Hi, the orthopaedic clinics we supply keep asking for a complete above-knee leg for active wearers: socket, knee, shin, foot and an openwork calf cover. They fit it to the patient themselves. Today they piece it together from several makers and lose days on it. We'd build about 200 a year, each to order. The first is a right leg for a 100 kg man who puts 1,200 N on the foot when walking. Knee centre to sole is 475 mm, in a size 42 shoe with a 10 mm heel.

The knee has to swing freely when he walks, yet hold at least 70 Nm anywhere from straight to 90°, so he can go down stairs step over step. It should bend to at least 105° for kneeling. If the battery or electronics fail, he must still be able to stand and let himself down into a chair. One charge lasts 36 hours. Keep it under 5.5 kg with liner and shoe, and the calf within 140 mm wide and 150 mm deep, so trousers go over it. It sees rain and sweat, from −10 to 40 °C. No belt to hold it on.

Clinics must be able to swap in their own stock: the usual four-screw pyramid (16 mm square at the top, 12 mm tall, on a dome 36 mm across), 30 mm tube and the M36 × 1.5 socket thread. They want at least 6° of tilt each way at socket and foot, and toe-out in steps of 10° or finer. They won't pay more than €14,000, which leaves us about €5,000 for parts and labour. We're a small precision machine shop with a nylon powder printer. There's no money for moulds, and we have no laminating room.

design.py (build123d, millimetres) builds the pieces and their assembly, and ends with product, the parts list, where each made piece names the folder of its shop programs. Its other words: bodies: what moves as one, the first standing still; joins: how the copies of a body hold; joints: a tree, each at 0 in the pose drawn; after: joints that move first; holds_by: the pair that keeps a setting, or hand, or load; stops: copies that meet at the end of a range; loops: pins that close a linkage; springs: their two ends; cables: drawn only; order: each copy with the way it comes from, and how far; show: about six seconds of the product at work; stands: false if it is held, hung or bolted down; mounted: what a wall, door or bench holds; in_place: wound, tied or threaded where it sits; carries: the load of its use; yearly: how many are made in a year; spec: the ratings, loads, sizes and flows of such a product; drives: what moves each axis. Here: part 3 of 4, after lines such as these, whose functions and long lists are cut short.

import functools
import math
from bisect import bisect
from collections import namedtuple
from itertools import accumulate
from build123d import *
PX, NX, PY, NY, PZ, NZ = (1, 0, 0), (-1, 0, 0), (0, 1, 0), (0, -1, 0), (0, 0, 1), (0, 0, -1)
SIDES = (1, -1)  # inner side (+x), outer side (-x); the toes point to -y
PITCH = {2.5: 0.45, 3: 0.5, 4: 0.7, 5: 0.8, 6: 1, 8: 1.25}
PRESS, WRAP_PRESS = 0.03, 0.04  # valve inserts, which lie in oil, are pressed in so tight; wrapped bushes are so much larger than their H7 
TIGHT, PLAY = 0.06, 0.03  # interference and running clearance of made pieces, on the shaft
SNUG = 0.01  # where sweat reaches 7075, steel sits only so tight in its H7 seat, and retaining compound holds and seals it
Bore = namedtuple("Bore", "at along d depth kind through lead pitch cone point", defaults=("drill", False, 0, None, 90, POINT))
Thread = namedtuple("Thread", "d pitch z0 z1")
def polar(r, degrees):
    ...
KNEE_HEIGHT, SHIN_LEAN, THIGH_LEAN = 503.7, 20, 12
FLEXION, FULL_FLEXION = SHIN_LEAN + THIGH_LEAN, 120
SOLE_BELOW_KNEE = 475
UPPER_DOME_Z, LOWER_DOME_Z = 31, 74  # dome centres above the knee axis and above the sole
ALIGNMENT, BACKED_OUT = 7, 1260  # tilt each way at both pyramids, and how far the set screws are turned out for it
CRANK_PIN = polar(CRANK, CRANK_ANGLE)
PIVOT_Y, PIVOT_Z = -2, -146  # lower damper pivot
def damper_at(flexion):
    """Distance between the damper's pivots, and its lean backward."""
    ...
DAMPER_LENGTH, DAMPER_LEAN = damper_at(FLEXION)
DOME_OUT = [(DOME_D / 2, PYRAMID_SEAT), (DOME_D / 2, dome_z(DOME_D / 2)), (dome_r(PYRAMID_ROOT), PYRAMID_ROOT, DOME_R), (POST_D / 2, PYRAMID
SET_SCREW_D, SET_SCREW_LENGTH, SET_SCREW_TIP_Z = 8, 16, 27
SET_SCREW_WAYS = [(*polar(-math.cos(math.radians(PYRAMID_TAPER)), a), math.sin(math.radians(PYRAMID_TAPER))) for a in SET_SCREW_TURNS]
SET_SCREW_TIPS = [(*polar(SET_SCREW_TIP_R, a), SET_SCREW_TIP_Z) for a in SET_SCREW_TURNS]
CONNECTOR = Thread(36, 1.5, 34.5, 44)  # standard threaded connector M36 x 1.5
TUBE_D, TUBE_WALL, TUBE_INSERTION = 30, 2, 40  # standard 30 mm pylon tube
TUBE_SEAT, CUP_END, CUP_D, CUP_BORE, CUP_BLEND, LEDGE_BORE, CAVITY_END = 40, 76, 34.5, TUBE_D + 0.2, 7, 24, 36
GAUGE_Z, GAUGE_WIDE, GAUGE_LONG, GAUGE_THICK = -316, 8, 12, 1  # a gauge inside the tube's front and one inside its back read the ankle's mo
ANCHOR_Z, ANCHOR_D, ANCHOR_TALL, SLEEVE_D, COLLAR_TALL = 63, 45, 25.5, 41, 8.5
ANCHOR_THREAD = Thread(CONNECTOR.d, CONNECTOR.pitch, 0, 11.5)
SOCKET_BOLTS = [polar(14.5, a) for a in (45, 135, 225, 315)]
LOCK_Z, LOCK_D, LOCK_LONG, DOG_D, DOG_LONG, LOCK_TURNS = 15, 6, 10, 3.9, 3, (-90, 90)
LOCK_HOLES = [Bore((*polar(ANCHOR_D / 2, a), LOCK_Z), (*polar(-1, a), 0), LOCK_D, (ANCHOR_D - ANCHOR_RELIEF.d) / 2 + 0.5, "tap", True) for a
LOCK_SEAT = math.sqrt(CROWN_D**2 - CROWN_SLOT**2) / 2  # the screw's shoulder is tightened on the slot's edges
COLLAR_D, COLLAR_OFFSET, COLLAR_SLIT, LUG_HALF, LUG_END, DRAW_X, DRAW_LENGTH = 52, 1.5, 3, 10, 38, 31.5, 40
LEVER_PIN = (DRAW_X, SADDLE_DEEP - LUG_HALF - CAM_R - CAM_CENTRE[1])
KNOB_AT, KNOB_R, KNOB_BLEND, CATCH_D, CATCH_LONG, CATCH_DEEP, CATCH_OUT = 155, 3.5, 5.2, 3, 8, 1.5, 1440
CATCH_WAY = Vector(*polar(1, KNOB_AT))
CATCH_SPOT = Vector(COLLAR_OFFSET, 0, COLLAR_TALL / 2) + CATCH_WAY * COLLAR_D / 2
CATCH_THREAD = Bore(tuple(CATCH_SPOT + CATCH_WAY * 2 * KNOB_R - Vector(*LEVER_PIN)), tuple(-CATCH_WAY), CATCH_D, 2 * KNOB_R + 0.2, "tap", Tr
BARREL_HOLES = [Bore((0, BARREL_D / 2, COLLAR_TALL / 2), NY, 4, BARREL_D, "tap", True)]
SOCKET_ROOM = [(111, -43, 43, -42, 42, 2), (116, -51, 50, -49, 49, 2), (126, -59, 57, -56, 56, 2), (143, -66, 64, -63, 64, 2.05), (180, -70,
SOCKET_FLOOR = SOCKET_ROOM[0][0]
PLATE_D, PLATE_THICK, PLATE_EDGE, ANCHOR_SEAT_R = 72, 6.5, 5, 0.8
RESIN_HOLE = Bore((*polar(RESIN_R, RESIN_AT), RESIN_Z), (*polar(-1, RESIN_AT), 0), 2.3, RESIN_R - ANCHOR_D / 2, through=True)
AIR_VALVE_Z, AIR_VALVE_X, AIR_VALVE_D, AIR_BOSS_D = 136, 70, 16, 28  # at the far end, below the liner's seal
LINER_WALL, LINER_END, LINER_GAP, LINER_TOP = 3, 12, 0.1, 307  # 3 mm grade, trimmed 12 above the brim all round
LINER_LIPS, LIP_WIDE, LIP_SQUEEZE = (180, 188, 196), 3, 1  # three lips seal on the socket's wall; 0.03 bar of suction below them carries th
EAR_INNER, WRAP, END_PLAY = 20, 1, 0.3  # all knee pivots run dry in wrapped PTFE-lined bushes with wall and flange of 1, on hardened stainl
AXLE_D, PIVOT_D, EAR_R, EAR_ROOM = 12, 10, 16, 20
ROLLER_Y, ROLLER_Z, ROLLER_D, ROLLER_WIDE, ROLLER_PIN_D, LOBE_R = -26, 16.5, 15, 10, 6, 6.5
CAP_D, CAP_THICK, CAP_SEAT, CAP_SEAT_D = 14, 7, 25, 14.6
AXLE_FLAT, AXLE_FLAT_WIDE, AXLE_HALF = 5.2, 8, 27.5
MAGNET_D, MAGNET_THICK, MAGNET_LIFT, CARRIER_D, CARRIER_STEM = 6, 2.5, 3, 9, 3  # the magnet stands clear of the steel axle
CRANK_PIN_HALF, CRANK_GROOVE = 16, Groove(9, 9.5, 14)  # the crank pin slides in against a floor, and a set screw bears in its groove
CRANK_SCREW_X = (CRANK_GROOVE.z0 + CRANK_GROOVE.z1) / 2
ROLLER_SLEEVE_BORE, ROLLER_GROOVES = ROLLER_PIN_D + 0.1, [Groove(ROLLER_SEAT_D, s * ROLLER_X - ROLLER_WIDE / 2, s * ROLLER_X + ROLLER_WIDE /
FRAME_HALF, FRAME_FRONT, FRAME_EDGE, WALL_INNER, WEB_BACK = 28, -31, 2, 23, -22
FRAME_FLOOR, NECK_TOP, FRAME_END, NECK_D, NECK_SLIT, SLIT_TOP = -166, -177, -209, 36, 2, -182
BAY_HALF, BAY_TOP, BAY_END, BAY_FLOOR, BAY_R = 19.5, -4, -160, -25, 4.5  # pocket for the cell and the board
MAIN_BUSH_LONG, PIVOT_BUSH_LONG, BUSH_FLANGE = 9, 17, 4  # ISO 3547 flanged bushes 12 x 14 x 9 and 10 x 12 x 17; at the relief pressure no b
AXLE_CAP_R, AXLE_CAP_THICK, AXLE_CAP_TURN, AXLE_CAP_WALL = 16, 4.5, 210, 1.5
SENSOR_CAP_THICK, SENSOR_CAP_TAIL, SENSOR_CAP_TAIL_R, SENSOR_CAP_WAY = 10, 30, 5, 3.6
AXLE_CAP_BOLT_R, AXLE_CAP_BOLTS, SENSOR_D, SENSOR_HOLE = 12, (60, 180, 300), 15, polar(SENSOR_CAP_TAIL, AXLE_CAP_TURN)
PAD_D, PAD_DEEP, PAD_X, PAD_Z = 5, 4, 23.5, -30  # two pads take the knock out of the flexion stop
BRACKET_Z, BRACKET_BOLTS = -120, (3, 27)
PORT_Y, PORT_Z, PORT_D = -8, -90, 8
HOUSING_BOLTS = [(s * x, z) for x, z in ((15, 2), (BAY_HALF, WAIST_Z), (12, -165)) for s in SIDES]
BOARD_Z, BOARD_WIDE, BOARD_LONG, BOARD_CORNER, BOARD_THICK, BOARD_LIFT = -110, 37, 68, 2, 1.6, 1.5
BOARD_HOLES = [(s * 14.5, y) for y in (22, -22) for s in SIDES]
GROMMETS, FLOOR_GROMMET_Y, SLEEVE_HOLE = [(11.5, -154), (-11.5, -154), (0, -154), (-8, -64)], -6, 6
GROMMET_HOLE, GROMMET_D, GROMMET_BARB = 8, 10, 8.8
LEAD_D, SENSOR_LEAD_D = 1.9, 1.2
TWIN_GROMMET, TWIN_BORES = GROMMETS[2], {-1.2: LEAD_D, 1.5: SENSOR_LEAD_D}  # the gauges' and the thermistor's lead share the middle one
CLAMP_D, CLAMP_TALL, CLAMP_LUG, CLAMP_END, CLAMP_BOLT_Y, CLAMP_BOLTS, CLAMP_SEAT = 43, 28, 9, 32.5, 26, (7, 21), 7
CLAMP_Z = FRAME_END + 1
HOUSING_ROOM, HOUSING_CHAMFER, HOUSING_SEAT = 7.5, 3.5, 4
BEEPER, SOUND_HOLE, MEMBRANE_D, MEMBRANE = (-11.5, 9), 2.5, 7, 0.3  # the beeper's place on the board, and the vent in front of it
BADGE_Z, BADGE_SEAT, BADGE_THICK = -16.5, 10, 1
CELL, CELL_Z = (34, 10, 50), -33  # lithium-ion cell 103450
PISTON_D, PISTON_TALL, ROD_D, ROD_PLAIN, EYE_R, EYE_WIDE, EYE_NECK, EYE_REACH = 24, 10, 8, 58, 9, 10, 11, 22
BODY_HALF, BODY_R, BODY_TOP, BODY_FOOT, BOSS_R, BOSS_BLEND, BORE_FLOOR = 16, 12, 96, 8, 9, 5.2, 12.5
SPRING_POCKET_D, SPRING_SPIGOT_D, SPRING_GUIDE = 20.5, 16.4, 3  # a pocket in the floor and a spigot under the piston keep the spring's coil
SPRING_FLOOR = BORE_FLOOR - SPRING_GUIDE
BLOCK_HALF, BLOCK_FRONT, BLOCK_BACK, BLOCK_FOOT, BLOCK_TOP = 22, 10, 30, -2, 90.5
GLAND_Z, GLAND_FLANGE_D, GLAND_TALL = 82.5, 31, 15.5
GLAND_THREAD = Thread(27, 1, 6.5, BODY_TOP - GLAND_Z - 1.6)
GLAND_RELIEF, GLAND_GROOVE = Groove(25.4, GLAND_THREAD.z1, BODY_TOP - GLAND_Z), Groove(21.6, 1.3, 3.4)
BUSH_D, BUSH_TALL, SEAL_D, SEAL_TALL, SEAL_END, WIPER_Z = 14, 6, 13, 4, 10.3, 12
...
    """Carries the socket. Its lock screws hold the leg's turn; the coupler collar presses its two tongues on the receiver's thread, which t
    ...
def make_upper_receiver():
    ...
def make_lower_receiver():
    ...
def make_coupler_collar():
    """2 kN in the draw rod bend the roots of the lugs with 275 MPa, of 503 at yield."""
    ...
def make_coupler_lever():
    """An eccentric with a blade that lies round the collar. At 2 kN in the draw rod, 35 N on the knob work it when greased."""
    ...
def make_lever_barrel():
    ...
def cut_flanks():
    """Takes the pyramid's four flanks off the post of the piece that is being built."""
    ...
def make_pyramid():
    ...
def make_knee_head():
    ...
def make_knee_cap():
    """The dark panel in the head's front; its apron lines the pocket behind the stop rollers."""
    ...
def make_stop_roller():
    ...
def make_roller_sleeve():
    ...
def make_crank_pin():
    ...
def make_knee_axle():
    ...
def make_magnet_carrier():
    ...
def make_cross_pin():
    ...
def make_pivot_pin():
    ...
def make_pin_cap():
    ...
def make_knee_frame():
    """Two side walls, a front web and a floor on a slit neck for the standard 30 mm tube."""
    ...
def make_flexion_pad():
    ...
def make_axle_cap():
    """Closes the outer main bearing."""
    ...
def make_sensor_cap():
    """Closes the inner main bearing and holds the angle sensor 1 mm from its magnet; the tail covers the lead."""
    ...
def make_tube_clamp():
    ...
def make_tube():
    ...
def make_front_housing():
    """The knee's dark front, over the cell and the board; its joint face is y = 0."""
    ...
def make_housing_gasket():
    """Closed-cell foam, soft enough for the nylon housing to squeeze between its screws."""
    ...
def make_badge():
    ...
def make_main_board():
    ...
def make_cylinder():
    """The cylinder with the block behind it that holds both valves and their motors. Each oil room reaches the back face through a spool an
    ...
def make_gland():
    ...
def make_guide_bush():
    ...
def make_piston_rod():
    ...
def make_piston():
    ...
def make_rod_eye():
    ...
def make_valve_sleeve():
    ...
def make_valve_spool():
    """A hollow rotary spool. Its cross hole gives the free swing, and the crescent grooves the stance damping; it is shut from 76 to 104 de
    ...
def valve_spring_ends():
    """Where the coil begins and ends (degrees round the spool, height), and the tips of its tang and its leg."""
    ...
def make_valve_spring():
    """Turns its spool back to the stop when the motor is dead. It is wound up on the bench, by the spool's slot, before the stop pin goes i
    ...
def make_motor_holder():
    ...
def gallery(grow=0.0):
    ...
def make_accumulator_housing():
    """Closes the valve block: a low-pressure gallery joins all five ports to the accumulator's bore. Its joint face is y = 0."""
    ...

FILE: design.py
def make_accumulator_piston():
    return turned(ACCUMULATOR_OUT, grooves=[ACCUMULATOR_GROOVE], holes=ACCUMULATOR_HOLES)


def make_accumulator_plug():
    """Seats and guides the spring; its post stops the piston."""
    with BuildPart() as plug:
        revolve(half_section(PLUG_OUT), Axis.Z)
        cut_grooves(PLUG_RELIEF)
        with BuildSketch(Plane.XY.offset(-PLUG_HEAD)):
            Rectangle(PLUG_HEAD_D + 2, PLUG_SLOT)
        extrude(amount=PLUG_SLOT_DEEP, mode=Mode.SUBTRACT)
        cut_holes(PLUG_HOLES)
    return plug.part


def make_extension_spring():
    return ring(EXTENSION_SPRING.outer, EXTENSION_SPRING.outer - 2 * EXTENSION_SPRING.wire, EXTENSION_SPRING.fitted)


def make_accumulator_spring():
    return ring(ACCUMULATOR_SPRING.outer, ACCUMULATOR_SPRING.outer - 2 * ACCUMULATOR_SPRING.wire, ACCUMULATOR_SPRING.fitted)


def make_pivot_spacer():
    return turned(PIVOT_SPACER_OUT, plain_bore(PIVOT_SPACER_BORE, PIVOT_SPACER_OUT))


# ================================================================ foot
def bent(start, heading, runs, thicks):
    """The side view of a leaf along one of its faces: runs are lengths, or (radius, degrees) with + curling up; a negative thickness lies below that face. Also the plane of each straight."""
    p, face, back, straights = Vector(*start), [], [], []
    for run, t0, t1 in zip(runs, thicks, thicks[1:]):
        if isinstance(run, tuple):
            r, turn = math.copysign(*run), run[1]
            ups = [Vector(*polar(1, heading + turn * t + 90)) for t in (0, 0.5, 1)]
            points = [p + (ups[0] - up) * r for up in ups]
            face.append(tuple(points))
            back.append(tuple(q + up * t for q, up, t in zip(points, ups, (t0, (t0 + t1) / 2, t1)))[::-1])
            p, heading = points[-1], heading + turn
        else:
            straights.append(Pos(0, p.X, p.Y) * Rot(heading, 0, 0))
            q, up = p + Vector(*polar(run, heading)), Vector(*polar(1, heading + 90))
            face += [(v, None, v) for v in (p, q)]
            back += [(v, None, v) for v in (p + up * t0, q + up * t1)]
            p = q
    return SIDE_VIEW * joined(face + back[::-1]), straights


def end_corners(wide, y, r, way):
    """What rounding takes off a leaf's end at y; way is the side on which the leaf lies."""
    return [joined([(Vector(s * wide / 2, y + way * r), Vector(s * (wide / 2 - r + r * 0.5**0.5), y + way * r * (1 - 0.5**0.5)), Vector(s * (wide / 2 - r), y)), (Vector(s * wide / 2, y), None, Vector(s * wide / 2, y))]) for s in SIDES]


def forefoot_side():
    toe = Vector(FORE_ROOT, FORE_R) + Vector(*polar(FORE_R, -90 - FORE_BEND)) + Vector(*polar(TOE_LONG, 180 - FORE_BEND))
    return bent((toe.X, toe.Y), -FORE_BEND, FORE_RUNS, FORE_THICKS)


def make_forefoot_leaf():
    """Keel with a split toe."""
    side, (tip, *_) = forefoot_side()
    with BuildPart() as leaf:
        extrude(side, amount=FORE_WIDE / 2, both=True)
        for corner in [tip * c for c in end_corners(FORE_WIDE, 0, TOE_R, 1)] + end_corners(FORE_WIDE, LEAF_END, LEAF_CORNER, -1):
            extrude(corner, amount=FORE_THICK, mode=Mode.SUBTRACT)
        extrude(symmetric([(TOE_SLIT / 2, tip.position.Y - 10), (TOE_SLIT / 2, TOE_SLIT_END)]), amount=60, both=True, mode=Mode.SUBTRACT)
        cut_holes([*FORE_HOLES, Bore((0, TOE_SLIT_END, 0), PZ, TOE_HOLE, 2 * FORE_THICK, through=True)])
    return leaf.part


def heel_side():
    return bent((HEEL_START, 0), 0, HEEL_RUNS, [-t for t in HEEL_THICKS])


def make_heel_leaf():
    side, (root, _, tail) = heel_side()
    with BuildPart() as leaf:
        extrude(side, amount=HEEL_WIDE / 2, both=True)
        for corner in [root * c for c in end_corners(HEEL_WIDE, 0, LEAF_CORNER, 1)] + [tail * c for c in end_corners(HEEL_WIDE, HEEL_TAIL, HEEL_END_R, -1)]:
            extrude(corner, amount=-HEEL_THICK, mode=Mode.SUBTRACT)
        cut_holes(HEEL_HOLES)
    return leaf.part


def heel_pad_corners():
    low = [(heel_side()[1][1] * Pos(0, along, 0)).position for along in HEEL_PAD_SPAN]
    return [(low[0].Y, low[0].Z), (low[1].Y, low[1].Z), (low[1].Y, 0), (low[0].Y, 0)]


def make_heel_pad():
    with BuildPart() as pad:
        extrude(SIDE_VIEW * outline(heel_pad_corners()), amount=HEEL_PAD_WIDE / 2, both=True)
    return pad.part


def make_foot_block():
    """The foot's adapter, one piece with its dome and pyramid: 160 Nm bend the dome's root with 35 MPa and the pyramid's neck with 100."""
    with BuildPart() as block:
        extrude(SIDE_VIEW * outline(FOOT_BLOCK_SIDE), amount=FOOT_BLOCK_HALF, both=True)
        revolve(half_section(DOME_OUT), Axis.Z)
        cut_flanks()
        cut_holes(FOOT_BLOCK_WINDOWS + FOOT_BLOCK_HOLES)
    return block.part


def foot_form(wall=0.0, more=0.0):
    """The foot's outside down to the footbed, or with a wall the room in it."""
    with BuildPart() as form:
        add(body(grown(SHELL_ROWS, more), FORWARD, wall, SHELL_ENDS))
        extrude(Pos(0, 0, wall) * SIDE_VIEW.location * above(FOOTBED), amount=80, both=True, mode=Mode.INTERSECT)
    return form.part


def shell_room():
    """The room in the foot shell. Its ribs form a pocket for the toe, a hook over the heel leaf and stops at both sides."""
    toe, tail = LEAF * forefoot_side()[1][0], LEAF * heel_side()[1][2] * Pos(0, HEEL_TAIL, -HEEL_TIP)
    pocket = outline([(-20, -10), (0, -10), (0, FORE_TIP), (12, FORE_TIP + 0.6), (24, 24), (-20, 24)])
    hook = outline([(0, -14), (20, -14), (20, 36), (16, 36), (-HEEL_HOOK, HEEL_TIP + 2), (-HEEL_HOOK, HEEL_TIP), (0, HEEL_TIP)])
    with BuildPart() as room:
        add(foot_form(SHELL_WALL))
        with BuildPart(mode=Mode.SUBTRACT):
            for s in SIDES:
                extrude(toe * Pos(s * TOE_RIB_X, 0, 0) * SIDE_VIEW.location * pocket, amount=RIB / 2, both=True)
                extrude(tail * Pos(s * HEEL_RIB_X, 0, 0) * SIDE_VIEW.location * hook, amount=RIB / 2, both=True)
                for wide, y, top in SIDE_RIBS:
                    extrude(Pos(0, y, 0) * FRONT_VIEW.location * outline([(s * wide / 2, 10), (s * 50, 10), (s * 50, top + 50 - wide / 2), (s * wide / 2, top)]), amount=RIB / 2, both=True)
    return room.part


def make_foot_shell():
    with BuildPart() as shell:
        add(foot_form())
        add(shell_room(), mode=Mode.SUBTRACT)
        split(bisect_by=Plane.XY.offset(SHELL_TOP), keep=Keep.BOTTOM)
    return shell.part


# ================================================================ cover
@functools.cache
def cover_wall():
    with BuildPart() as wall:
        add(body(COVER_ROWS, UPRIGHT))
        add(body(COVER_ROWS, UPRIGHT, COVER_WALL), mode=Mode.SUBTRACT)
    return wall.part


def cover_shell(way, windows, lug):
    """The shell on one side of the seam (way -1: front), with its windows, screw lugs and magnet bosses."""
    seam = SEAM_Y + way * SEAM_GAP / 2
    lug_face = SEAM_Y - ARM_THICK * (way < 0)
    with BuildPart() as shell:
        add(cover_wall())
        split(bisect_by=Plane((0, seam, 0), z_dir=(0, way, 0)))
        for s, wing in zip(SIDES, COVER_WINGS):
            extrude(SIDE_VIEW * above(wing + COVER_RIM, 60), amount=90, dir=(s, 0, 0), mode=Mode.SUBTRACT)
        extrude(FRONT_VIEW * above(COVER_DIP, 60), amount=90, both=True, mode=Mode.SUBTRACT)
        cutters = []
        for facing, corners in windows:
            out = Vector(*polar(1, facing - 90))
            plane = Plane(out * 16, x_dir=polar(1, facing), z_dir=out)
            cutters.append(Solid.extrude(plane * outline([(*c, WINDOW_CORNER) for c in corners]), out * 75))
        add(cutters, mode=Mode.SUBTRACT)
        if way > 0:
            with BuildPart():
                for z0, z1 in GRIPS:
                    extrude(SIDE_VIEW * outline([(seam, z0), (seam + GRIP_WIDE, z0, GRIP_PROUD), (seam + GRIP_WIDE, z1, GRIP_PROUD), (seam, z1)]), amount=90, dir=PX)
                add(body(grown(COVER_ROWS, GRIP_PROUD), UPRIGHT), mode=Mode.INTERSECT)
                add(body(COVER_ROWS, UPRIGHT, COVER_WALL / 3), mode=Mode.SUBTRACT)
        with BuildPart() as lugs:
            for spots, face, d, tall in ((COVER_BOLTS, lug_face, COVER_LUG_D, lug), (COVER_MAGNETS, seam, COVER_MAGNET[0] + 3, COVER_MAGNET[1] + 2)):
                for x, z in spots:
                    extrude(Pos(0, face, 0) * FRONT_VIEW.location * belt([(x, z, d / 2), (x + math.copysign(12, x), z, d / 2)]), amount=tall, dir=(0, way, 0))
            add(body(COVER_ROWS, UPRIGHT, COVER_WALL / 2), mode=Mode.INTERSECT)
        cut_holes([Bore((x, seam, z), (0, way, 0), COVER_MAGNET[0] + 0.2, COVER_MAGNET[1], "bore") for x, z in COVER_MAGNETS])
        if way < 0:
            cut_holes([Bore((x, lug_face, z), NY, 5, lug - 1, "bore") for x, z in COVER_BOLTS])  # for heat-set inserts
        else:
            cut_holes([hole for x, z in COVER_BOLTS for hole in (Bore((x, lug_face, z), PY, 4.5, lug, through=True), Bore((x, lug_face + lug, z), PY, 8, 50, through=True))])
    return shell.part


def make_cover_front():
    return cover_shell(-1, FRONT_WINDOWS, FRONT_LUG)


def make_cover_back():
    return cover_shell(1, BACK_WINDOWS, BACK_LUG)


def cover_bracket(reach):
    """Stands on the frame's flank (x = 0) and carries a cover screw at reach."""
    with BuildPart() as bracket:
        extrude(SIDE_VIEW * belt([(BRACKET_BOLTS[0], 0, BRACKET_TALL / 2), (BRACKET_BOLTS[1], 0, BRACKET_TALL / 2)]), amount=math.copysign(BRACKET_FOOT, reach), dir=PX)
        root = [(0, s * math.copysign(BRACKET_TALL / 2 - 1, reach), 0) for s in SIDES]
        extrude(Pos(0, SEAM_Y, 0) * FRONT_VIEW.location * belt([*root, (reach, 0, ARM_TALL / 2)]), amount=ARM_THICK, dir=NY)
        cut_holes([Bore((reach, SEAM_Y, 0), NY, 4.5, ARM_THICK, through=True), *(Bore((0, y, 0), (math.copysign(1, reach), 0, 0), 4.5, BRACKET_FOOT, through=True) for y in BRACKET_BOLTS)])
    return bracket.part


def make_inner_bracket():
    return cover_bracket(COVER_BOLTS[0][0] - FRAME_HALF)


def make_outer_bracket():
    return cover_bracket(COVER_BOLTS[1][0] + FRAME_HALF)


def make_tube_mount():
    """A slit collar on the tube with an arm to each seam of the cover."""
    (inner, _), (outer, _) = COVER_BOLTS[2:]
    with BuildPart() as mount:
        extrude(slit_ring(MOUNT_D, MOUNT_LUG, MOUNT_BOLT_Y + 6, 2).rotate(Axis.Z, 90), amount=MOUNT_TALL / 2, both=True)
        extrude(Pos(0, SEAM_Y, 0) * FRONT_VIEW.location * belt([(outer, 0, ARM_TALL / 2), (0, 0, MOUNT_TALL / 2 - 1), (inner, 0, ARM_TALL / 2), (0, 0, MOUNT_TALL / 2 - 1)]), amount=ARM_THICK, dir=NY)
        with BuildSketch():
            Circle(TUBE_D / 2)
            Rectangle(NECK_SLIT, MOUNT_D, align=(Align.CENTER, Align.MIN))
        extrude(amount=MOUNT_TALL, both=True, mode=Mode.SUBTRACT)
        cut_holes([Bore((MOUNT_LUG, MOUNT_BOLT_Y, 0), NX, 4.5, MOUNT_LUG, through=True), Bore((-MOUNT_LUG, MOUNT_BOLT_Y, 0), PX, 5, MOUNT_LUG, through=True),
                   *(Bore((x, SEAM_Y, 0), NY, 4.5, ARM_THICK, through=True) for x in (inner, outer))])
    return mount.part


# ================================================================ bought parts
def make_shoe():
    """White leather sneaker on a cup sole."""
    def upper(more):
        return body(grown(SHOE_ROWS, more), FORWARD, ends=SHOE_ENDS)

    with BuildPart() as shoe:
        add(upper(0))
        eyelets = [(s * x, y) for x, y in EYELETS for s in SIDES]
        with BuildPart():  # toe cap and eyestays
            with BuildSketch(Plane.XY.offset(20)):
                add([symmetric(TOE_CAP), symmetric(EYESTAY)])
                with Locations(*eyelets):
                    Circle(EYELET_D / 2, mode=Mode.SUBTRACT)
            extrude(amount=130)
            add(upper(1.8), mode=Mode.INTERSECT)
        with BuildPart():  # side panels and heel counter
            extrude([SIDE_VIEW * outline(corners) for corners in QUARTERS], amount=80, both=True)
            add(upper(SEAM), mode=Mode.INTERSECT)
        with BuildPart():  # laces and eyelets
            with BuildSketch(Plane.XY.offset(55)):
                crossed = [((s * x, y), (-s * x2, y2)) for (x, y), (x2, y2) in zip(EYELETS, EYELETS[1:]) for s in SIDES]
                for a, b in [eyelets[:2], *crossed]:
                    SlotCenterPoint((Vector(a) + Vector(b)) / 2, b, LACE_WIDE)
                with Locations(*eyelets):
                    Circle(EYELET_RING / 2)
                    Circle(EYELET_D / 2 + 0.3, mode=Mode.SUBTRACT)
            extrude(amount=100)
            add(upper(4), mode=Mode.INTERSECT)
        extrude([SIDE_VIEW * above(line) for line in (SHOE_COLLAR, TOE_TIP)], amount=80, both=True, mode=Mode.SUBTRACT)
        extrude(Pos(0, 0, 70) * symmetric(SHOE_MOUTH), amount=100, mode=Mode.SUBTRACT)
        with BuildPart():  # tongue
            with BuildSketch(Plane.XY.offset(100)):
                with BuildLine():
                    ThreePointArc((-29, -38), (0, -53), (29, -38))
                    ThreePointArc((-26, -33), (0, -46), (26, -33))
                    Line((-29, -38), (-26, -33))
                    Line((29, -38), (26, -33))
                make_face()
            extrude(amount=45)
            extrude(FRONT_VIEW * symmetric([(30, 90), (30, 141, 12)]), amount=80, mode=Mode.INTERSECT)
        with Locations(Pos(*BOW) * Rot(90, 0, 20)):  # the loop of the bow
            Torus(BOW_R, BOW_CORD)
        with BuildLine() as loose_end:
            Spline(*LACE_END)
        with BuildSketch(Plane(LACE_END[0], z_dir=loose_end.line % 0)):
            Circle(LACE_END_R)
        sweep(path=loose_end.line)
        extrude(Pos(0, 0, -8) * SIDE_VIEW.location * above(SOLE_OVER), amount=100, both=True, mode=Mode.INTERSECT)
        with BuildPart() as sole:
            with BuildSketch():
                with BuildLine():
                    Spline(*SOLE_PLAN, periodic=True)
                make_face()
            extrude(amount=45)
            extrude(SIDE_VIEW * above(SOLE_UNDER), amount=80, both=True, mode=Mode.INTERSECT)
            fillet([edge for edge in sole.edges() if edge.geom_type != GeomType.LINE and edge.center().Z < 30], SOLE_EDGE)
            extrude(SIDE_VIEW * above(SOLE_OVER), amount=80, both=True, mode=Mode.SUBTRACT)
            with BuildPart(mode=Mode.SUBTRACT):
                for below in SOLE_LINES:
                    extrude(SIDE_VIEW * outline([(y, z - drop, *r) for drop, way in ((below, 1), (below + SOLE_LINE, -1)) for y, z, *r in SOLE_OVER[::way]]), amount=80, both=True)
                with BuildSketch():
                    with BuildLine():
                        Spline(*((x - SOLE_LINE * x / 50, y - SOLE_LINE * (y + 63) / 144) for x, y in SOLE_PLAN), periodic=True)
                    make_face()
                extrude(amount=45, mode=Mode.SUBTRACT)
        with BuildPart(mode=Mode.SUBTRACT):
            add(foot_form(more=0.3))
            split(bisect_by=Plane.XY.offset(SHELL_TOP + 0.3), keep=Keep.BOTTOM)
    return shoe.part


def make_liner():
    outside = grown([*SOCKET_ROOM, (LINER_TOP, *SOCKET_ROOM[-1][1:])], -LINER_GAP)
    inside = [(SOCKET_FLOOR + LINER_END, -25, 25, -25, 25, 2), (SOCKET_FLOOR + LINER_END + 10, -52, 51, -50, 50, 2), *grown(outside[3:], -LINER_WALL)]
    skin, face = girths(inside), girths(outside)[::-1]
    with BuildPart() as liner:
        add(cup(skin, [skin[-1], face[0]], face))
        with BuildPart():
            for z in LINER_LIPS:
                extrude(Pos(0, 0, z) * symmetric([(100, -100), (100, 100)]), amount=LIP_WIDE)
            add(body(grown(SOCKET_ROOM, LIP_SQUEEZE), UPRIGHT), mode=Mode.INTERSECT)
            add(body(grown(SOCKET_ROOM, -LINER_WALL / 2), UPRIGHT), mode=Mode.SUBTRACT)
    return liner.part


def make_air_valve():
    return turned([(AIR_VALVE_D / 2, -5), (AIR_VALVE_D / 2, 0), (12, 0), (12, 4), (10, 6, 2), (5, 6), (5, 8)])


def screw(d, length, head, key, sunk=0.0):
    """A socket screw from its head's outline; the shank points to -z."""
    with BuildPart() as piece:
        tip = 0.12 * d
        revolve(half_section([(d / 2 - tip, -length), (d / 2, tip - length), (d / 2, -sunk), *head]), Axis.Z)
        with BuildSketch(Plane.XY.offset(head[-1][1])):
            RegularPolygon(key / 2, 6, major_radius=False)
        extrude(amount=-0.4 * d, mode=Mode.SUBTRACT)
    return piece.part


def cap_screw(d, length):
    across, key = {2.5: (4.5, 2), 3: (5.5, 2.5), 4: (7, 3), 5: (8.5, 4)}[d]
    return screw(d, length, [(across / 2, 0), (across / 2, 0.9 * d), (0.45 * across, d)], key)


def button_screw(d, length):
    across, key = {3: (5.7, 2), 4: (7.6, 2.5)}[d]
    return screw(d, length, [(across / 2, 0), (across / 2, 0.08 * d), (0.4 * d, 0.55 * d, d)], key)


def sunk_screw(d, length):
    return screw(d, length, [(1.12 * d, 0)], {2.5: 1.5, 4: 2.5, 6: 4, 8: 5}[d], 0.62 * d)


def set_screw(d, length):
    return screw(d, length, [(d / 2 - 0.05 * d, 0)], d / 2, 0.05 * d)


def make_lock_screw():
    with BuildPart() as piece:
        add(set_screw(LOCK_D, LOCK_LONG - DOG_LONG))
        with BuildSketch(Plane.XY.offset(-LOCK_LONG)):
            Circle(DOG_D / 2)
        extrude(amount=DOG_LONG)
    return piece.part


def dowel(d, length):
    return turned([(d / 2 - 0.5, -length / 2), (d / 2, 0.8 - length / 2), (d / 2, length / 2 - 0.8), (d / 2 - 0.5, length / 2)])


def o_ring(bore, cord):
    with BuildPart() as piece:
        Torus((bore + cord) / 2, cord / 2)
    return piece.part


def lock_nut():
    with BuildPart() as nut:
        with BuildSketch():
            RegularPolygon(5, 6, major_radius=False)
        extrude(amount=5.2)
        revolve(half_section([(4.7, 5.2), (4, 7)]), Axis.Z)
        Cylinder(3, 20, mode=Mode.SUBTRACT)
    return nut.part


def make_thumb_nut():
    out = [(4, 0), (4, 5.2), (7.5, 5.2), (8, 5.7), (8, 8.7), (7.5, 9.2)]
    return turned(out, plain_bore(4, out))


def make_insert_valve():
    """Check valve or relief valve, drawn shut."""
    return turned([(INSERT_D / 2 - 0.3, 0), (INSERT_D / 2, 0.3), (INSERT_D / 2, INSERT_LONG)], holes=[Bore((0, 0, 0), PZ, PASSAGE_D, 2.5), Bore((0, 0, INSERT_LONG), NZ, PASSAGE_D, 2)])


def wrapped_bush(d, long, flange=0.0):
    """The flange lies at z = 0."""
    r = d / 2 + WRAP + WRAP_PRESS / 2
    out = [(d / 2 + flange, 0), (d / 2 + flange, WRAP), (r, WRAP)] if flange else [(r, 0)]
    return turned([*out, (r, long - 0.6), (r - 0.2, long)], [(d / 2, 0), (d / 2, long)])


def make_stop_pin():
    with BuildPart() as pin:
        revolve(half_section([(STOP_PIN_D / 2 + 0.02, -STOP_PIN_LONG), (STOP_PIN_D / 2 + 0.02, 0)], [(0.6, -STOP_PIN_LONG), (0.6, 0)]), Axis.Z)
        Box(STOP_PIN_D, 0.3, STOP_PIN_LONG, align=(Align.MIN, Align.CENTER, Align.MAX), mode=Mode.SUBTRACT)
    return pin.part


def make_gallery_o_ring():
    with BuildPart() as seal:
        extrude(FRONT_VIEW * (gallery(GALLERY_LAND + GALLERY_CORD) - gallery(GALLERY_LAND)), amount=GALLERY_CORD, dir=NY)
        fillet([edge for face in seal.faces().filter_by(Axis.Y) for edge in face.edges()], GALLERY_CORD / 2 - 0.05)
    return seal.part


def make_strain_gauge():
    bore = TUBE_D - 2 * TUBE_WALL - 0.05
    with BuildPart() as gauge:
        add(ring(bore, bore - 2 * GAUGE_THICK, GAUGE_LONG))
        Box(GAUGE_WIDE, TUBE_D, GAUGE_LONG, align=(Align.CENTER, Align.MAX, Align.MIN), mode=Mode.INTERSECT)
    return gauge.part


def make_valve_motor():
    out = [(MOTOR_D / 2 - 0.5, -MOTOR_LONG), (MOTOR_D / 2, 0.5 - MOTOR_LONG), (MOTOR_D / 2, 0), (MOTOR_NOSE.d / 2, 0), (MOTOR_NOSE.d / 2, MOTOR_NOSE.z1)]
    return turned(out, holes=[Bore((0, 0, MOTOR_NOSE.z1), NZ, MOTOR_SHAFT_D + PLAY, 8, "bore")])


def make_valve_motor_shaft():
    with BuildPart() as shaft:
        with BuildSketch(Plane.XY.offset(MOTOR_NOSE.z1 - 8)):
            Circle(MOTOR_SHAFT_D / 2)
        extrude(amount=8 + HOLDER_TALL - MOTOR_NOSE.z1 + MOTOR_BLADE_TALL)
        with Locations(*((0, s * (MOTOR_BLADE / 2 + 2), HOLDER_TALL - 0.1) for s in SIDES)):
            Box(6, 4, 6, align=(Align.CENTER, Align.CENTER, Align.MIN), mode=Mode.SUBTRACT)
    return shaft.part


def make_angle_sensor():
    with BuildPart() as sensor:
        Cylinder(SENSOR_D / 2, 1, align=(Align.CENTER, Align.CENTER, Align.MIN))
        Box(5, 4, 1.5, align=(Align.CENTER, Align.CENTER, Align.MAX))
    return sensor.part


def slab(x, y, z, r):
    with BuildPart() as piece:
        with BuildSketch():
            RectangleRounded(x, y, r)
        extrude(amount=z)
    return piece.part


def make_grommet(leads):
    """A push-in grommet: a flange on one side of the wall, a tapered barb on the other. leads: their diameters by their places across it."""
    web, r = WEB_BACK - BAY_FLOOR, GROMMET_D / 2
    out = [(r - 0.4, -1), (r, -0.5), (r, 0), (GROMMET_HOLE / 2, 0), (GROMMET_HOLE / 2, web), (GROMMET_BARB / 2, web), (GROMMET_HOLE / 2 - 0.3, web + 1)]
    return turned(out, holes=[Bore((x, 0, -1), PZ, d + 0.05, web + 2, through=True) for x, d in leads.items()])

def make_charge_port():
    return turned([(PORT_D / 2, -4), (PORT_D / 2, 0), (5.5, 0), (5.5, 0.6), (5, 1.2)], holes=[Bore((0, 0, 1.2), NZ, 6, 0.8, "bore")])


# ================================================================ where everything stands
THIGH = Pos(0, 0, KNEE_HEIGHT) * Rot(-THIGH_LEAN, 0, 0)
SHIN = Pos(0, 0, KNEE_HEIGHT) * Rot(SHIN_LEAN, 0, 0)
DAMPER = SHIN * Pos(0, PIVOT_Y, PIVOT_Z) * Rot(-DAMPER_LEAN, 0, 0)
MANIFOLD = DAMPER * Pos(0, BLOCK_BACK, 0)
FOOT = SHIN * Pos(0, 0, -SOLE_BELOW_KNEE)
UPPER_DOME, LOWER_DOME, KEEL = THIGH * Pos(0, 0, UPPER_DOME_Z), FOOT * Pos(0, 0, LOWER_DOME_Z), FOOT * LEAF
COUPLER, GLAND = THIGH * Pos(0, 0, ANCHOR_Z), DAMPER * Pos(0, 0, GLAND_Z)
FACING_FRONT = FRONT_VIEW.location
SENSOR_X, SENSOR_WAY = FRAME_HALF + SENSOR_CAP_THICK - AXLE_CAP_WALL - 1, (0, *polar(1, AXLE_CAP_TURN))
BOARD_FACE = BAY_FLOOR - BOARD_LIFT - BOARD_THICK
CELL_X, VIBRATOR = -2, (9.5, -63.5)
PLUGS = {"flexion motor": (11.9, -1), "extension motor": (-11.9, -1), "gauge": (-3, -1), "heat": (4, -1),
         "port": (-12.5, 1), "angle": (-4.5, 1), "cell": (4, 1), "vibrator": (11.5, 1)}  # across, and at which end of the board
VALVES = [DAMPER * Pos(s * VALVE_X, VALVE_Y, VALVE_Z) for s in SIDES]
VALVE_SPRINGS = [valve * Rot(0, 0, a) for valve, a in zip(VALVES, SPRING_TURNS)]
HOLDERS = [valve * Pos(0, 0, -HOLDER_TALL) for valve in VALVES]
AT_REST = [Rot(0, 0, a) for a in VALVE_RESTS]  # both spools stand on their stops, as without power: flexion throttled, extension open


def seat(at, up, x=None):
    return Plane(at, x_dir=x, z_dir=up).location


def spot(frame, *p):
    return [round(v, 3) for v in (frame * Pos(*p)).position]


def way(frame, v):
    return [round(c, 5) for c in ((frame * Pos(*v)).position - frame.position).normalized()]


if __name__ == "__main__":
    lock_screw, pin_cap, roller, pad, pivot_spacer, grommet, gauge = make_lock_screw(), make_pin_cap(), make_stop_roller(), make_flexion_pad(), make_pivot_spacer(), make_grommet({0: LEAD_D}), make_strain_gauge()
    valve_sleeve, spool, valve_spring, stop_pin, holder = make_valve_sleeve(), make_valve_spool(), make_valve_spring(), make_stop_pin(), make_motor_holder()
    check_valve, motor, motor_shaft, motor_bush = make_insert_valve(), make_valve_motor(), make_valve_motor_shaft(), ring(MOTOR_ROOM_D + 0.5, LEAD_D + 0.05, MOTOR_BUSH_TALL)
    feed_plug, riser_plug = (ring(hole.d + EXPANDER_BITE, 0, hole.depth) for hole in EXPANDER_SEATS[1:])
    alignment_screw, socket_screw, cap_bolt, axle_cap_screw, block_bolt, heel_bolt = set_screw(SET_SCREW_D, SET_SCREW_LENGTH), sunk_screw(6, 30), sunk_screw(4, 16), sunk_screw(2.5, 10), sunk_screw(8, 20), sunk_screw(6, 25)
    manifold_screw, holder_screw, clamp_screw, housing_screw, board_screw = cap_screw(3, 10), set_screw(3, 4), cap_screw(5, 16), button_screw(3, 8), cap_screw(2.5, 6)
    sensor_cap_screw, bracket_screw, cover_screw, nut, magnet = sunk_screw(2.5, 16), button_screw(4, 10), cap_screw(4, 20), lock_nut(), ring(COVER_MAGNET[0], 0, COVER_MAGNET[1])
    main_bearing, pivot_bearing = wrapped_bush(AXLE_D, MAIN_BUSH_LONG, BUSH_FLANGE), wrapped_bush(PIVOT_D, PIVOT_BUSH_LONG, BUSH_FLANGE)
    holder_ring, shaft_ring, socket_spacer, board_spacer, washer = o_ring(10, 1), o_ring(MOTOR_SHAFT_D, 1), make_socket_spacer(), ring(5, 2.7, BOARD_LIFT), ring(12, 6.4, 1.6)
    insert = turned([(2.5, -8), (2.5, 0)], [(2, -8), (2, 0)])
    assembly = Compound(children=[
        THIGH * make_socket(),  # Socket-1
        THIGH * make_liner(),  # Liner-1
        THIGH * seat((AIR_VALVE_X, 0, AIR_VALVE_Z), PX) * make_air_valve(),  # Air valve-1
        THIGH * Pos(0, 0, SOCKET_FLOOR - PLATE_THICK) * make_socket_plate(),  # Socket plate-1
        *[COUPLER * Pos(x, y, ANCHOR_TALL) * socket_spacer for x, y in SOCKET_BOLTS],  # Socket spacer
        *[THIGH * Pos(x, y, SOCKET_FLOOR) * socket_screw for x, y in SOCKET_BOLTS],  # Socket screw
        THIGH * seat(RESIN_HOLE.at, -Vector(RESIN_HOLE.along)) * screw(2.9, 6.5, [(2.8, 0), (2.8, 1.2), (1.4, 2.2, 3)], 2),  # Neck screw-1
        COUPLER * make_anchor(),  # Anchor-1
        *[COUPLER * seat((*polar(LOCK_SEAT + LOCK_LONG - DOG_LONG, a), LOCK_Z), (*polar(1, a), 0)) * lock_screw for a in LOCK_TURNS],  # Lock screw
        COUPLER * make_coupler_collar(),  # Coupler collar-1
        COUPLER * Pos(*LEVER_PIN) * make_coupler_lever(),  # Coupler lever-1
        COUPLER * seat(CATCH_SPOT + CATCH_WAY * (CATCH_LONG - CATCH_DEEP), CATCH_WAY) * set_screw(CATCH_D, CATCH_LONG),  # Lever catch-1
        COUPLER * Pos(*LEVER_PIN) * make_lever_barrel(),  # Lever barrel-1
        COUPLER * seat((DRAW_X, LEVER_PIN[1] - 2.5 + DRAW_LENGTH, COLLAR_TALL / 2), PY) * turned([(1.5, -DRAW_LENGTH), (2, 0.5 - DRAW_LENGTH), (2, 0)]),  # Draw rod-1
        COUPLER * seat((DRAW_X, LUG_HALF, COLLAR_TALL / 2), PY) * make_thumb_nut(),  # Thumb nut-1
        UPPER_DOME * make_upper_receiver(),  # Upper receiver-1
        *[dome * seat(Vector(tip) - Vector(to) * SET_SCREW_LENGTH, -Vector(to)) * alignment_screw for dome in (UPPER_DOME, LOWER_DOME) for tip, to in zip(SET_SCREW_TIPS, SET_SCREW_WAYS)],  # Alignment screw
        UPPER_DOME * make_pyramid(),  # Pyramid-1
        THIGH * make_knee_head(),  # Knee head-1
        THIGH * make_knee_cap(),  # Knee cap-1
        UPPER_DOME * seat((0, 0, 0), PX) * make_cross_pin(),  # Cross pin-1
        *[frame * seat((s * x, 0, 0), (s, 0, 0)) * pin_cap for frame, x in ((UPPER_DOME, CAP_SEAT), (DAMPER, FRAME_HALF)) for s in SIDES],  # Pin cap
        *[frame * seat((s * (x + CAP_THICK), 0, 0), (s, 0, 0)) * cap_bolt for frame, x in ((UPPER_DOME, CAP_SEAT), (DAMPER, FRAME_HALF)) for s in SIDES],  # Pin cap screw
        THIGH * seat((0, ROLLER_Y, ROLLER_Z), PX) * dowel(ROLLER_PIN_D + SNUG, 50),  # Roller pin-1
        THIGH * seat((0, ROLLER_Y, ROLLER_Z), PX) * make_roller_sleeve(),  # Roller sleeve-1
        *[THIGH * seat((groove.z0, ROLLER_Y, ROLLER_Z), PX) * roller for groove in ROLLER_GROOVES],  # Stop roller
        THIGH * seat((0, *CRANK_PIN), PX) * make_crank_pin(),  # Crank pin-1
        THIGH * seat((CRANK_SCREW_X, CRANK_PIN[0] + CRANK_GROOVE.d / 2 + 4, CRANK_PIN[1]), PY) * set_screw(4, 4),  # Crank screw-1
        THIGH * seat((0, 0, 0), PX, NZ) * make_knee_axle(),  # Knee axle-1
        THIGH * seat((0, AXLE_FLAT + 6, 0), PY) * set_screw(4, 6),  # Axle screw-1
        THIGH * seat((AXLE_HALF, 0, 0), PX) * make_magnet_carrier(),  # Magnet carrier-1
        THIGH * seat((AXLE_HALF + MAGNET_LIFT, 0, 0), PX) * ring(MAGNET_D, 0, MAGNET_THICK),  # Angle magnet-1
        SHIN * make_knee_frame(),  # Knee frame-1
        *[SHIN * seat((s * (EAR_INNER - WRAP), 0, 0), (s, 0, 0)) * main_bearing for s in SIDES],  # Main bearing
        SHIN * seat((-FRAME_HALF, 0, 0), NX, SENSOR_WAY) * make_axle_cap(),  # Axle cap-1
        *[SHIN * seat((-FRAME_HALF - AXLE_CAP_THICK, *polar(AXLE_CAP_BOLT_R, AXLE_CAP_TURN + a)), NX) * axle_cap_screw for a in AXLE_CAP_BOLTS],  # Axle cap screw
        SHIN * seat((FRAME_HALF, 0, 0), PX, SENSOR_WAY) * make_sensor_cap(),  # Sensor cap-1
        *[SHIN * seat((FRAME_HALF + SENSOR_CAP_THICK, *polar(AXLE_CAP_BOLT_R, AXLE_CAP_TURN + a)), PX) * sensor_cap_screw for a in AXLE_CAP_BOLTS],  # Sensor cap screw
        SHIN * seat((SENSOR_X, 0, 0), PX) * make_angle_sensor(),  # Angle sensor-1
        *[SHIN * seat((s * PAD_X, EAR_R - PAD_DEEP, PAD_Z), PY) * pad for s in SIDES],  # Flexion pad
        DAMPER * seat((0, 0, 0), PX) * make_pivot_pin(),  # Pivot pin-1
        *[DAMPER * seat((s * BODY_HALF, 0, 0), (s, 0, 0)) * pivot_spacer for s in SIDES],  # Pivot spacer
        SHIN * Pos(0, BAY_FLOOR - BOARD_LIFT, BOARD_Z) * FACING_FRONT * make_main_board(),  # Main board-1
        *[SHIN * seat((x, BAY_FLOOR, BOARD_Z + y), NY) * board_spacer for x, y in BOARD_HOLES],  # Board spacer
        *[SHIN * seat((x, BOARD_FACE, BOARD_Z + y), NY) * board_screw for x, y in BOARD_HOLES],  # Board screw
        SHIN * Pos(CELL_X, BAY_FLOOR, CELL_Z) * FACING_FRONT * slab(CELL[0], CELL[2], CELL[1], 2),  # Cell-1
        SHIN * seat((VIBRATOR[0], BAY_FLOOR, VIBRATOR[1]), NY) * ring(8, 0, 3),  # Vibrator-1
        *[SHIN * Pos(0, 0, GAUGE_Z) * Rot(0, 0, turn) * gauge for turn in (0, 180)],  # Strain gauge
        SHIN * seat((-FRAME_HALF, PORT_Y, PORT_Z), NX) * make_charge_port(),  # Charge port-1
        *[SHIN * seat((x, BAY_FLOOR, z), PY) * grommet for x, z in GROMMETS if (x, z) != TWIN_GROMMET],  # Grommet
        SHIN * seat((0, FLOOR_GROMMET_Y, FRAME_FLOOR), NZ) * grommet,  # Grommet-4
        SHIN * seat((TWIN_GROMMET[0], BAY_FLOOR, TWIN_GROMMET[1]), PY, PX) * make_grommet(TWIN_BORES),  # Twin grommet-1
        SHIN * seat((FRAME_HALF, *SENSOR_HOLE), NX) * ring(SLEEVE_HOLE + 0.1, SENSOR_LEAD_D + 0.05, FRAME_HALF - BAY_HALF),  # Cable bush-1
        SHIN * Pos(0, FRAME_FRONT, 0) * FACING_FRONT * make_housing_gasket(),  # Housing gasket-1
        SHIN * Pos(0, FRAME_FRONT, 0) * make_front_housing(),  # Front housing-1
        SHIN * seat((BEEPER[0], FRAME_FRONT - HOUSING_ROOM, BOARD_Z + BEEPER[1]), PY) * ring(MEMBRANE_D, 0, MEMBRANE),  # Vent membrane-1
        *[SHIN * seat((x, FRAME_FRONT - HOUSING_SEAT, z), NY) * housing_screw for x, z in HOUSING_BOLTS],  # Housing screw
        SHIN * Pos(0, FRAME_FRONT - BADGE_SEAT, BADGE_Z) * FACING_FRONT * make_badge(),  # Badge-1
        DAMPER * make_cylinder(),  # Cylinder-1
        *[DAMPER * seat((s * (WALL_INNER - END_PLAY / 2), 0, 0), (-s, 0, 0)) * pivot_bearing for s in SIDES],  # Pivot bearing
        *[DAMPER * seat((0, BLOCK_BACK - INSERT_LONG, z), PY) * check_valve for z in PORT_LEVELS],  # Check valve
        DAMPER * seat((0, BLOCK_BACK - INSERT_LONG, RELIEF_Z), PY) * make_insert_valve(),  # Relief valve-1
        *[DAMPER * seat(hole.at, hole.along) * feed_plug for hole in FEEDS],  # Feed plug
        DAMPER * seat(RISER[0].at, PZ) * riser_plug,  # Riser plug-1
        DAMPER * Pos(*PROBE_HOLE.at) * ring(PROBE_D, 0, PROBE_LONG),  # Oil thermistor-1
        DAMPER * Pos(0, 0, SPRING_FLOOR) * make_extension_spring(),  # Extension spring-1
        GLAND * make_gland(),  # Gland-1
        GLAND * make_guide_bush(),  # Guide bush-1
        GLAND * Pos(0, 0, SEAL_END - SEAL_TALL) * ring(SEAL_D, ROD_D - 0.6, SEAL_TALL),  # Rod seal-1
        GLAND * Pos(0, 0, WIPER_Z) * ring(SEAL_D, ROD_D - 0.6, GLAND_TALL - WIPER_Z),  # Wiper-1
        GLAND * Pos(0, 0, (GLAND_GROOVE.z0 + GLAND_GROOVE.z1) / 2) * o_ring(21.5, 1.5),  # Gland O-ring-1
        DAMPER * Pos(0, 0, PISTON_Z) * make_piston(),  # Piston-1
        DAMPER * Pos(0, 0, PISTON_Z + PISTON_GROOVE.z0 + 0.1) * ring(PISTON_D + 0.6, PISTON_GROOVE.d, 3),  # Piston seal-1
        DAMPER * Pos(0, 0, PISTON_Z + GUIDE_GROOVE.z0 + 0.05) * ring(GUIDE_GROOVE.d + 2 * GUIDE_STRIP, GUIDE_GROOVE.d, 2.5),  # Guide strip-1
        DAMPER * Pos(0, 0, PISTON_Z + PISTON_TALL) * make_piston_rod(),  # Piston rod-1
        DAMPER * Pos(0, 0, DAMPER_LENGTH) * make_rod_eye(),  # Rod eye-1
        DAMPER * seat((EYE_WIDE / 2, 0, DAMPER_LENGTH), NX) * wrapped_bush(PIVOT_D, EYE_WIDE),  # Eye bearing-1
        *[valve * valve_sleeve for valve in VALVES],  # Valve sleeve
        *[valve * rest * spool for valve, rest in zip(VALVES, AT_REST)],  # Valve spool
        *[valve * seat((STOP_PIN_REACH, 0, STOP_PIN_Z), PX, NZ) * stop_pin for valve in VALVES],  # Stop pin
        *[place * valve_spring for place in VALVE_SPRINGS],  # Valve spring
        *[place * holder for place in HOLDERS],  # Motor holder
        *[place * Pos(0, 0, (HOLDER_GROOVE.z0 + HOLDER_GROOVE.z1) / 2) * holder_ring for place in HOLDERS],  # Holder O-ring
        *[place * Pos(0, 0, HOLDER_TALL - SHAFT_RING_DEEP + 0.5) * shaft_ring for place in HOLDERS],  # Shaft O-ring
        *[place * motor for place in HOLDERS],  # Valve motor
        *[place * rest * motor_shaft for place, rest in zip(HOLDERS, AT_REST)],  # Valve motor shaft
        *[DAMPER * seat((s * (VALVE_X + HOLDER_NECK.d / 2 + 4), VALVE_Y, HOLDER_SCREW_Z), (s, 0, 0)) * holder_screw for s in SIDES],  # Holder screw
        *[DAMPER * Pos(s * VALVE_X, VALVE_Y, BLOCK_FOOT) * motor_bush for s in SIDES],  # Motor bush
        MANIFOLD * Pos(0, RING_GROOVE_DEEP, 0) * make_gallery_o_ring(),  # Gallery O-ring-1
        MANIFOLD * make_accumulator_housing(),  # Accumulator housing-1
        *[MANIFOLD * seat((x, MANIFOLD_FLANGE, z), PY) * manifold_screw for x, z in MANIFOLD_BOLTS],  # Accumulator screw
        MANIFOLD * Pos(0, ACCUMULATOR_Y, ACCUMULATOR_TOP - ACCUMULATOR_TALL) * make_accumulator_piston(),  # Accumulator piston-1
        MANIFOLD * Pos(0, ACCUMULATOR_Y, ACCUMULATOR_TOP - ACCUMULATOR_TALL + (ACCUMULATOR_GROOVE.z0 + ACCUMULATOR_GROOVE.z1) / 2) * o_ring(ACCUMULATOR_GROOVE.d, 1.5),  # Accumulator O-ring-1
        MANIFOLD * Pos(0, ACCUMULATOR_Y, MANIFOLD_FOOT + ACCUMULATOR_THREAD.z1) * make_accumulator_spring(),  # Accumulator spring-1
        MANIFOLD * Pos(0, ACCUMULATOR_Y, MANIFOLD_FOOT) * make_accumulator_plug(),  # Accumulator plug-1
        MANIFOLD * Pos(0, ACCUMULATOR_Y, BARREL_TOP) * ring(7.5, 4.1, 1),  # Fill seal-1
        MANIFOLD * Pos(0, ACCUMULATOR_Y, BARREL_TOP + 1) * button_screw(4, 6),  # Fill screw-1
        MANIFOLD * seat((0, MANIFOLD_FLANGE, BLEED_Z), PY) * ring(6, 3.1, 1),  # Bleed seal-1
        MANIFOLD * seat((0, MANIFOLD_FLANGE + 1, BLEED_Z), PY) * button_screw(3, 5),  # Bleed screw-1
        SHIN * Pos(0, 0, CLAMP_Z) * make_tube_clamp(),  # Tube clamp-1
        *[SHIN * seat((CLAMP_SEAT, CLAMP_BOLT_Y, CLAMP_Z + z), PX) * clamp_screw for z in CLAMP_BOLTS],  # Clamp screw
        LOWER_DOME * Pos(0, 0, TUBE_SEAT) * make_tube(),  # Tube-1
        LOWER_DOME * make_lower_receiver(),  # Lower receiver-1
        LOWER_DOME * make_foot_block(),  # Foot block-1
        KEEL * make_forefoot_leaf(),  # Forefoot leaf-1
        KEEL * make_heel_leaf(),  # Heel leaf-1
        KEEL * make_heel_pad(),  # Heel pad-1
        *[KEEL * seat((x, y, 0), NZ) * block_bolt for x, y in BLOCK_BOLTS],  # Block bolt
        *[KEEL * seat((x, y, -HEEL_THICK), NZ) * heel_bolt for x, y in HEEL_BOLTS],  # Heel bolt
        *[KEEL * Pos(x, y, FORE_MIDDLE) * washer for x, y in HEEL_BOLTS],  # Heel washer
        *[KEEL * Pos(x, y, FORE_MIDDLE + 1.6) * nut for x, y in HEEL_BOLTS],  # Heel nut
        FOOT * make_foot_shell(),  # Foot shell-1
        FOOT * make_shoe(),  # Shoe-1
        SHIN * make_cover_front(),  # Cover front-1
        SHIN * make_cover_back(),  # Cover back-1
        SHIN * Pos(FRAME_HALF, 0, BRACKET_Z) * make_inner_bracket(),  # Inner bracket-1
        SHIN * Pos(-FRAME_HALF, 0, BRACKET_Z) * make_outer_bracket(),  # Outer bracket-1
        *[SHIN * seat((s * (FRAME_HALF + BRACKET_FOOT), y, BRACKET_Z), (s, 0, 0)) * bracket_screw for s in SIDES for y in BRACKET_BOLTS],  # Bracket screw
        SHIN * Pos(0, 0, MOUNT_Z) * make_tube_mount(),  # Tube mount-1
        SHIN * seat((MOUNT_LUG, MOUNT_BOLT_Y, MOUNT_Z), PX) * cap_screw(4, 16),  # Mount screw-1
        SHIN * seat((-MOUNT_LUG, MOUNT_BOLT_Y, MOUNT_Z), NX) * turned([(2.5, -6), (2.5, 0)], [(2, -6), (2, 0)]),  # Mount insert-1
        *[SHIN * seat((x, SEAM_Y - ARM_THICK, z), PY) * insert for x, z in COVER_BOLTS],  # Cover insert
        *[SHIN * seat((x, SEAM_Y + BACK_LUG, z), PY) * cover_screw for x, z in COVER_BOLTS],  # Cover screw
        *[SHIN * seat((x, SEAM_Y + s * SEAM_GAP / 2, z), (0, s, 0)) * magnet for s in (-1, 1) for x, z in COVER_MAGNETS],  # Cover magnet
    ])


# ================================================================ the product
def made(name, material, finish, *threads):
    entry = {"folder": name.lower().replace(" ", "_"), "material": material, "finish": finish}
    return {name: {**entry, "threads": list(threads)} if threads else entry}


def thread(male, t, y=0, z=0):
    return {"male": male, "d": t.d, "pitch": t.pitch, "from": [0, y, z + t.z0], "to": [0, y, z + t.z1]}


def tapped(hole):
    return {"male": False, "d": hole.d, "pitch": pitch_of(hole), "from": list(hole.at), "to": list(far_end(hole).at)}


def bought(name, material, finish, grams, **more):
    return {"bought": name, "material": material, "finish": finish, "grams": grams, **more}


def copies(name, *numbers):
    return [f"{name}-{n}" for n in numbers or [1]]


def one(*names):
    return [f"{name}-1" for name in names]


def put(what, frame=None, side=None, travel=30):
    what = [what] if isinstance(what, str) else what
    return {"put": what, "from": way(frame, side), "travel": travel} if frame else {"put": what}


def from_both_sides(name, frame, first=1, each=1, travel=30):
    return [put(copies(name, *range(first + k * each, first + (k + 1) * each)), frame, (s, 0, 0), travel) for k, s in enumerate(SIDES)]


def alignment_screws(dome, first):
    return [put(f"Alignment screw-{first + k}", dome, tuple(-Vector(to)), 20) for k, to in enumerate(SET_SCREW_WAYS)]


def alignment(name, on, moves, dome, first, pyramid):
    """Four set screws lock the pyramid. With them backed out the receiver only rests on the dome: it can be tilted, or lifted off to change the part."""
    screws = [{"name": f"{name} screw {k + 1}", "type": "screw", "on": on, "moves": f"{name} screw {k + 1}", "at": spot(dome, *tip), "axis": way(dome, tuple(-Vector(to))), "pitch": PITCH[SET_SCREW_D], "range": [0, BACKED_OUT]}
              for k, (tip, to) in enumerate(zip(SET_SCREW_TIPS, SET_SCREW_WAYS))]
    tilt = [-ALIGNMENT, ALIGNMENT]
    return [*screws, {"name": f"{name} alignment", "type": "ball", "on": on, "moves": moves, "at": spot(dome, 0, 0, 0), "axis": way(dome, PZ), "range": {"tilt": tilt, "lean": tilt, "turn": [-2, 2]},
                      "after": {s["name"]: BACKED_OUT for s in screws}, "lifts_off": True, "holds_by": [f"Alignment screw-{first}", pyramid]}]


def lead(d, plug, *points, pin=0, colour="black"):
    """A lead through points (x, y, z, direction) of the shin that ends in its socket on the board."""
    x, end = PLUGS[plug]
    last = (x + pin, BOARD_FACE - 1.5, BOARD_Z + end * (BOARD_LONG / 2 - 3), (0, 0, -end))
    return {"d": d, "finish": f"{colour} plastic", "through": [p if isinstance(p[0], str) else ["shin", spot(SHIN, *p[:3]), way(SHIN, p[3])] for p in (*points, last)]}


def through_web(k, plug, aside=0.0, bend=6):
    x, z = GROMMETS[k][0] + aside, GROMMETS[k][1]
    turn = 1 if z < BOARD_Z else -1
    return [(x, WEB_BACK, z, NY), (x, BAY_FLOOR + 0.5, z, NY), ((x + PLUGS[plug][0]) / 2, BAY_FLOOR + 0.5 - bend, z + turn * bend, (0, 0, turn))]


ALUMINIUM, ALLOY, TITANIUM, STAINLESS, HARD_STEEL = "aluminium 6061-T6", "aluminium 7075-T6", "titanium grade 2", "stainless steel 303", "stainless steel 420"
COVER_GREY, KNEE_GREY, BLACK, ANODISED = "#4a4541 plastic", "#39413f plastic", "#1a1a1a paint", "#1a1a1a anodised"
OIL_BAR = 120
MOTOR = f"DC gear motor {MOTOR_D} x {MOTOR_LONG} mm with its encoder, 3 V 0.7 W, 3.1 ohm, planetary 64:1"
SPRING_TIPS = valve_spring_ends()[2:]
VALVE_NAMES = ((1, "flexion"), (2, "extension"))
GAUGE_BORE, HEAT_BORE = TWIN_BORES
GAUGE_PAD = TUBE_D / 2 - TUBE_WALL - GAUGE_THICK
ACCUMULATOR_AT = (0, ACCUMULATOR_Y, ACCUMULATOR_TOP - ACCUMULATOR_TALL)
ACCUMULATOR_RANGE = [MANIFOLD_FOOT + PLUG_POST + ACCUMULATOR_TALL - ACCUMULATOR_TOP, ACCUMULATOR_END + 0.2 - ACCUMULATOR_TOP]


def pose(flexion, flexion_valve, extension_valve, seconds):
    """The valves' turns count from their stops."""
    oil = (damper_at(flexion)[0] - DAMPER_LENGTH) * (ROD_D / ACCUMULATOR_D) ** 2
    return {"move": {"knee": flexion - FLEXION, "flexion valve": flexion_valve, "extension valve": extension_valve, "accumulator": round(oil, 2)}, "seconds": seconds}


def aligned(catch, lever, screws, tilt, seconds):
    moves = {"lever catch": catch, "coupler lever": lever, **{f"{name} screw {k + 1}": screws for name in ("socket", "foot") for k in range(4)}}
    return {"move": {**moves, **{f"{name} alignment.{axis}": tilt for name in ("socket", "foot") for axis in ("tilt", "lean")}}, "seconds": seconds}


product = {
    "name": "Above-knee prosthetic leg with lattice cover",
    "yearly": 200,  # socket, tube and cover are made for each wearer
    "pieces": {
        **made("Socket", "PA12", "#3a332f paint"),
        **made("Socket plate", ALUMINIUM, "aluminium"),
        **made("Socket spacer", STAINLESS, "stainless steel"),
        **made("Anchor", TITANIUM, "titanium", thread(False, ANCHOR_THREAD), *map(tapped, LOCK_HOLES)),
        **made("Coupler collar", ALLOY, ANODISED),  # greased at the cam
        **made("Coupler lever", ALLOY, ANODISED, tapped(CATCH_THREAD)),
        **made("Lever barrel", STAINLESS, "stainless steel", tapped(*BARREL_HOLES)),
        **made("Upper receiver", HARD_STEEL, "#4c4844 paint", thread(True, CONNECTOR)),
        **made("Pyramid", HARD_STEEL, "stainless steel"),
        **made("Knee head", ALLOY, "aluminium"),
        **made("Knee cap", "PA12", KNEE_GREY),
        **made("Cross pin", STAINLESS, "stainless steel"),
        **made("Pin cap", ALUMINIUM, "aluminium"),
        **made("Roller sleeve", HARD_STEEL, "stainless steel"),

        **made("Stop roller", "TPU", "black rubber"),
        **made("Crank pin", HARD_STEEL, "stainless steel"),
        **made("Knee axle", HARD_STEEL, "stainless steel"),
        **made("Magnet carrier", ALUMINIUM, "aluminium"),
        **made("Knee frame", ALLOY, "aluminium"),
        **made("Axle cap", "PA12", KNEE_GREY),
        **made("Sensor cap", "PA12", KNEE_GREY),
        **made("Flexion pad", "rubber NBR", "black rubber"),
        **made("Pivot pin", HARD_STEEL, "stainless steel"),
        **made("Pivot spacer", "acetal (POM)", "black plastic"),
        **made("Main board", "FR4", "green"),
        **made("Housing gasket", "foam", "black rubber"),
        **made("Front housing", "PA12", KNEE_GREY),
        **made("Badge", "aluminium 5052-H32", "#ece4dc paint"),
        **made("Cylinder", ALLOY, "aluminium", thread(False, CYLINDER_THREAD)),
        **made("Extension spring", "spring steel", "steel"),
        **made("Gland", ALLOY, "aluminium", thread(True, GLAND_THREAD)),
        **made("Guide bush", "phosphor bronze", "bronze"),
        **made("Piston", ALLOY, "aluminium", thread(False, Thread(ROD_THREAD_D, 1, -SPRING_GUIDE, PISTON_TALL))),
        **made("Piston rod", HARD_STEEL, "stainless steel", *(thread(True, t) for t in ROD_THREADS)),
        **made("Rod eye", ALLOY, "aluminium", thread(False, Thread(ROD_THREAD_D, 1, -EYE_REACH, EYE_HOLES[1].depth - EYE_REACH))),
        **made("Valve sleeve", HARD_STEEL, "stainless steel"),
        **made("Valve spool", HARD_STEEL, "stainless steel"),
        **made("Valve spring", "spring steel", "steel"),
        **made("Motor holder", ALLOY, "aluminium", thread(False, MOTOR_NOSE)),
        **made("Accumulator housing", ALUMINIUM, "aluminium", thread(False, ACCUMULATOR_THREAD, ACCUMULATOR_Y, MANIFOLD_FOOT)),
        **made("Accumulator piston", "brass C360", "brass"),
        **made("Accumulator spring", "stainless steel 304", "stainless steel"),
        **made("Accumulator plug", ALUMINIUM, "aluminium", thread(True, ACCUMULATOR_THREAD._replace(z0=PLUG_RELIEF.z1))),
        **made("Tube clamp", ALLOY, "aluminium"),
        **made("Tube", ALLOY, "aluminium"),
        **made("Lower receiver", HARD_STEEL, "stainless steel"),
        **made("Foot block", HARD_STEEL, "stainless steel"),
        **made("Heel pad", "foam", "black rubber"),
        **made("Cover front", "PA12", COVER_GREY),
        **made("Cover back", "PA12", COVER_GREY),
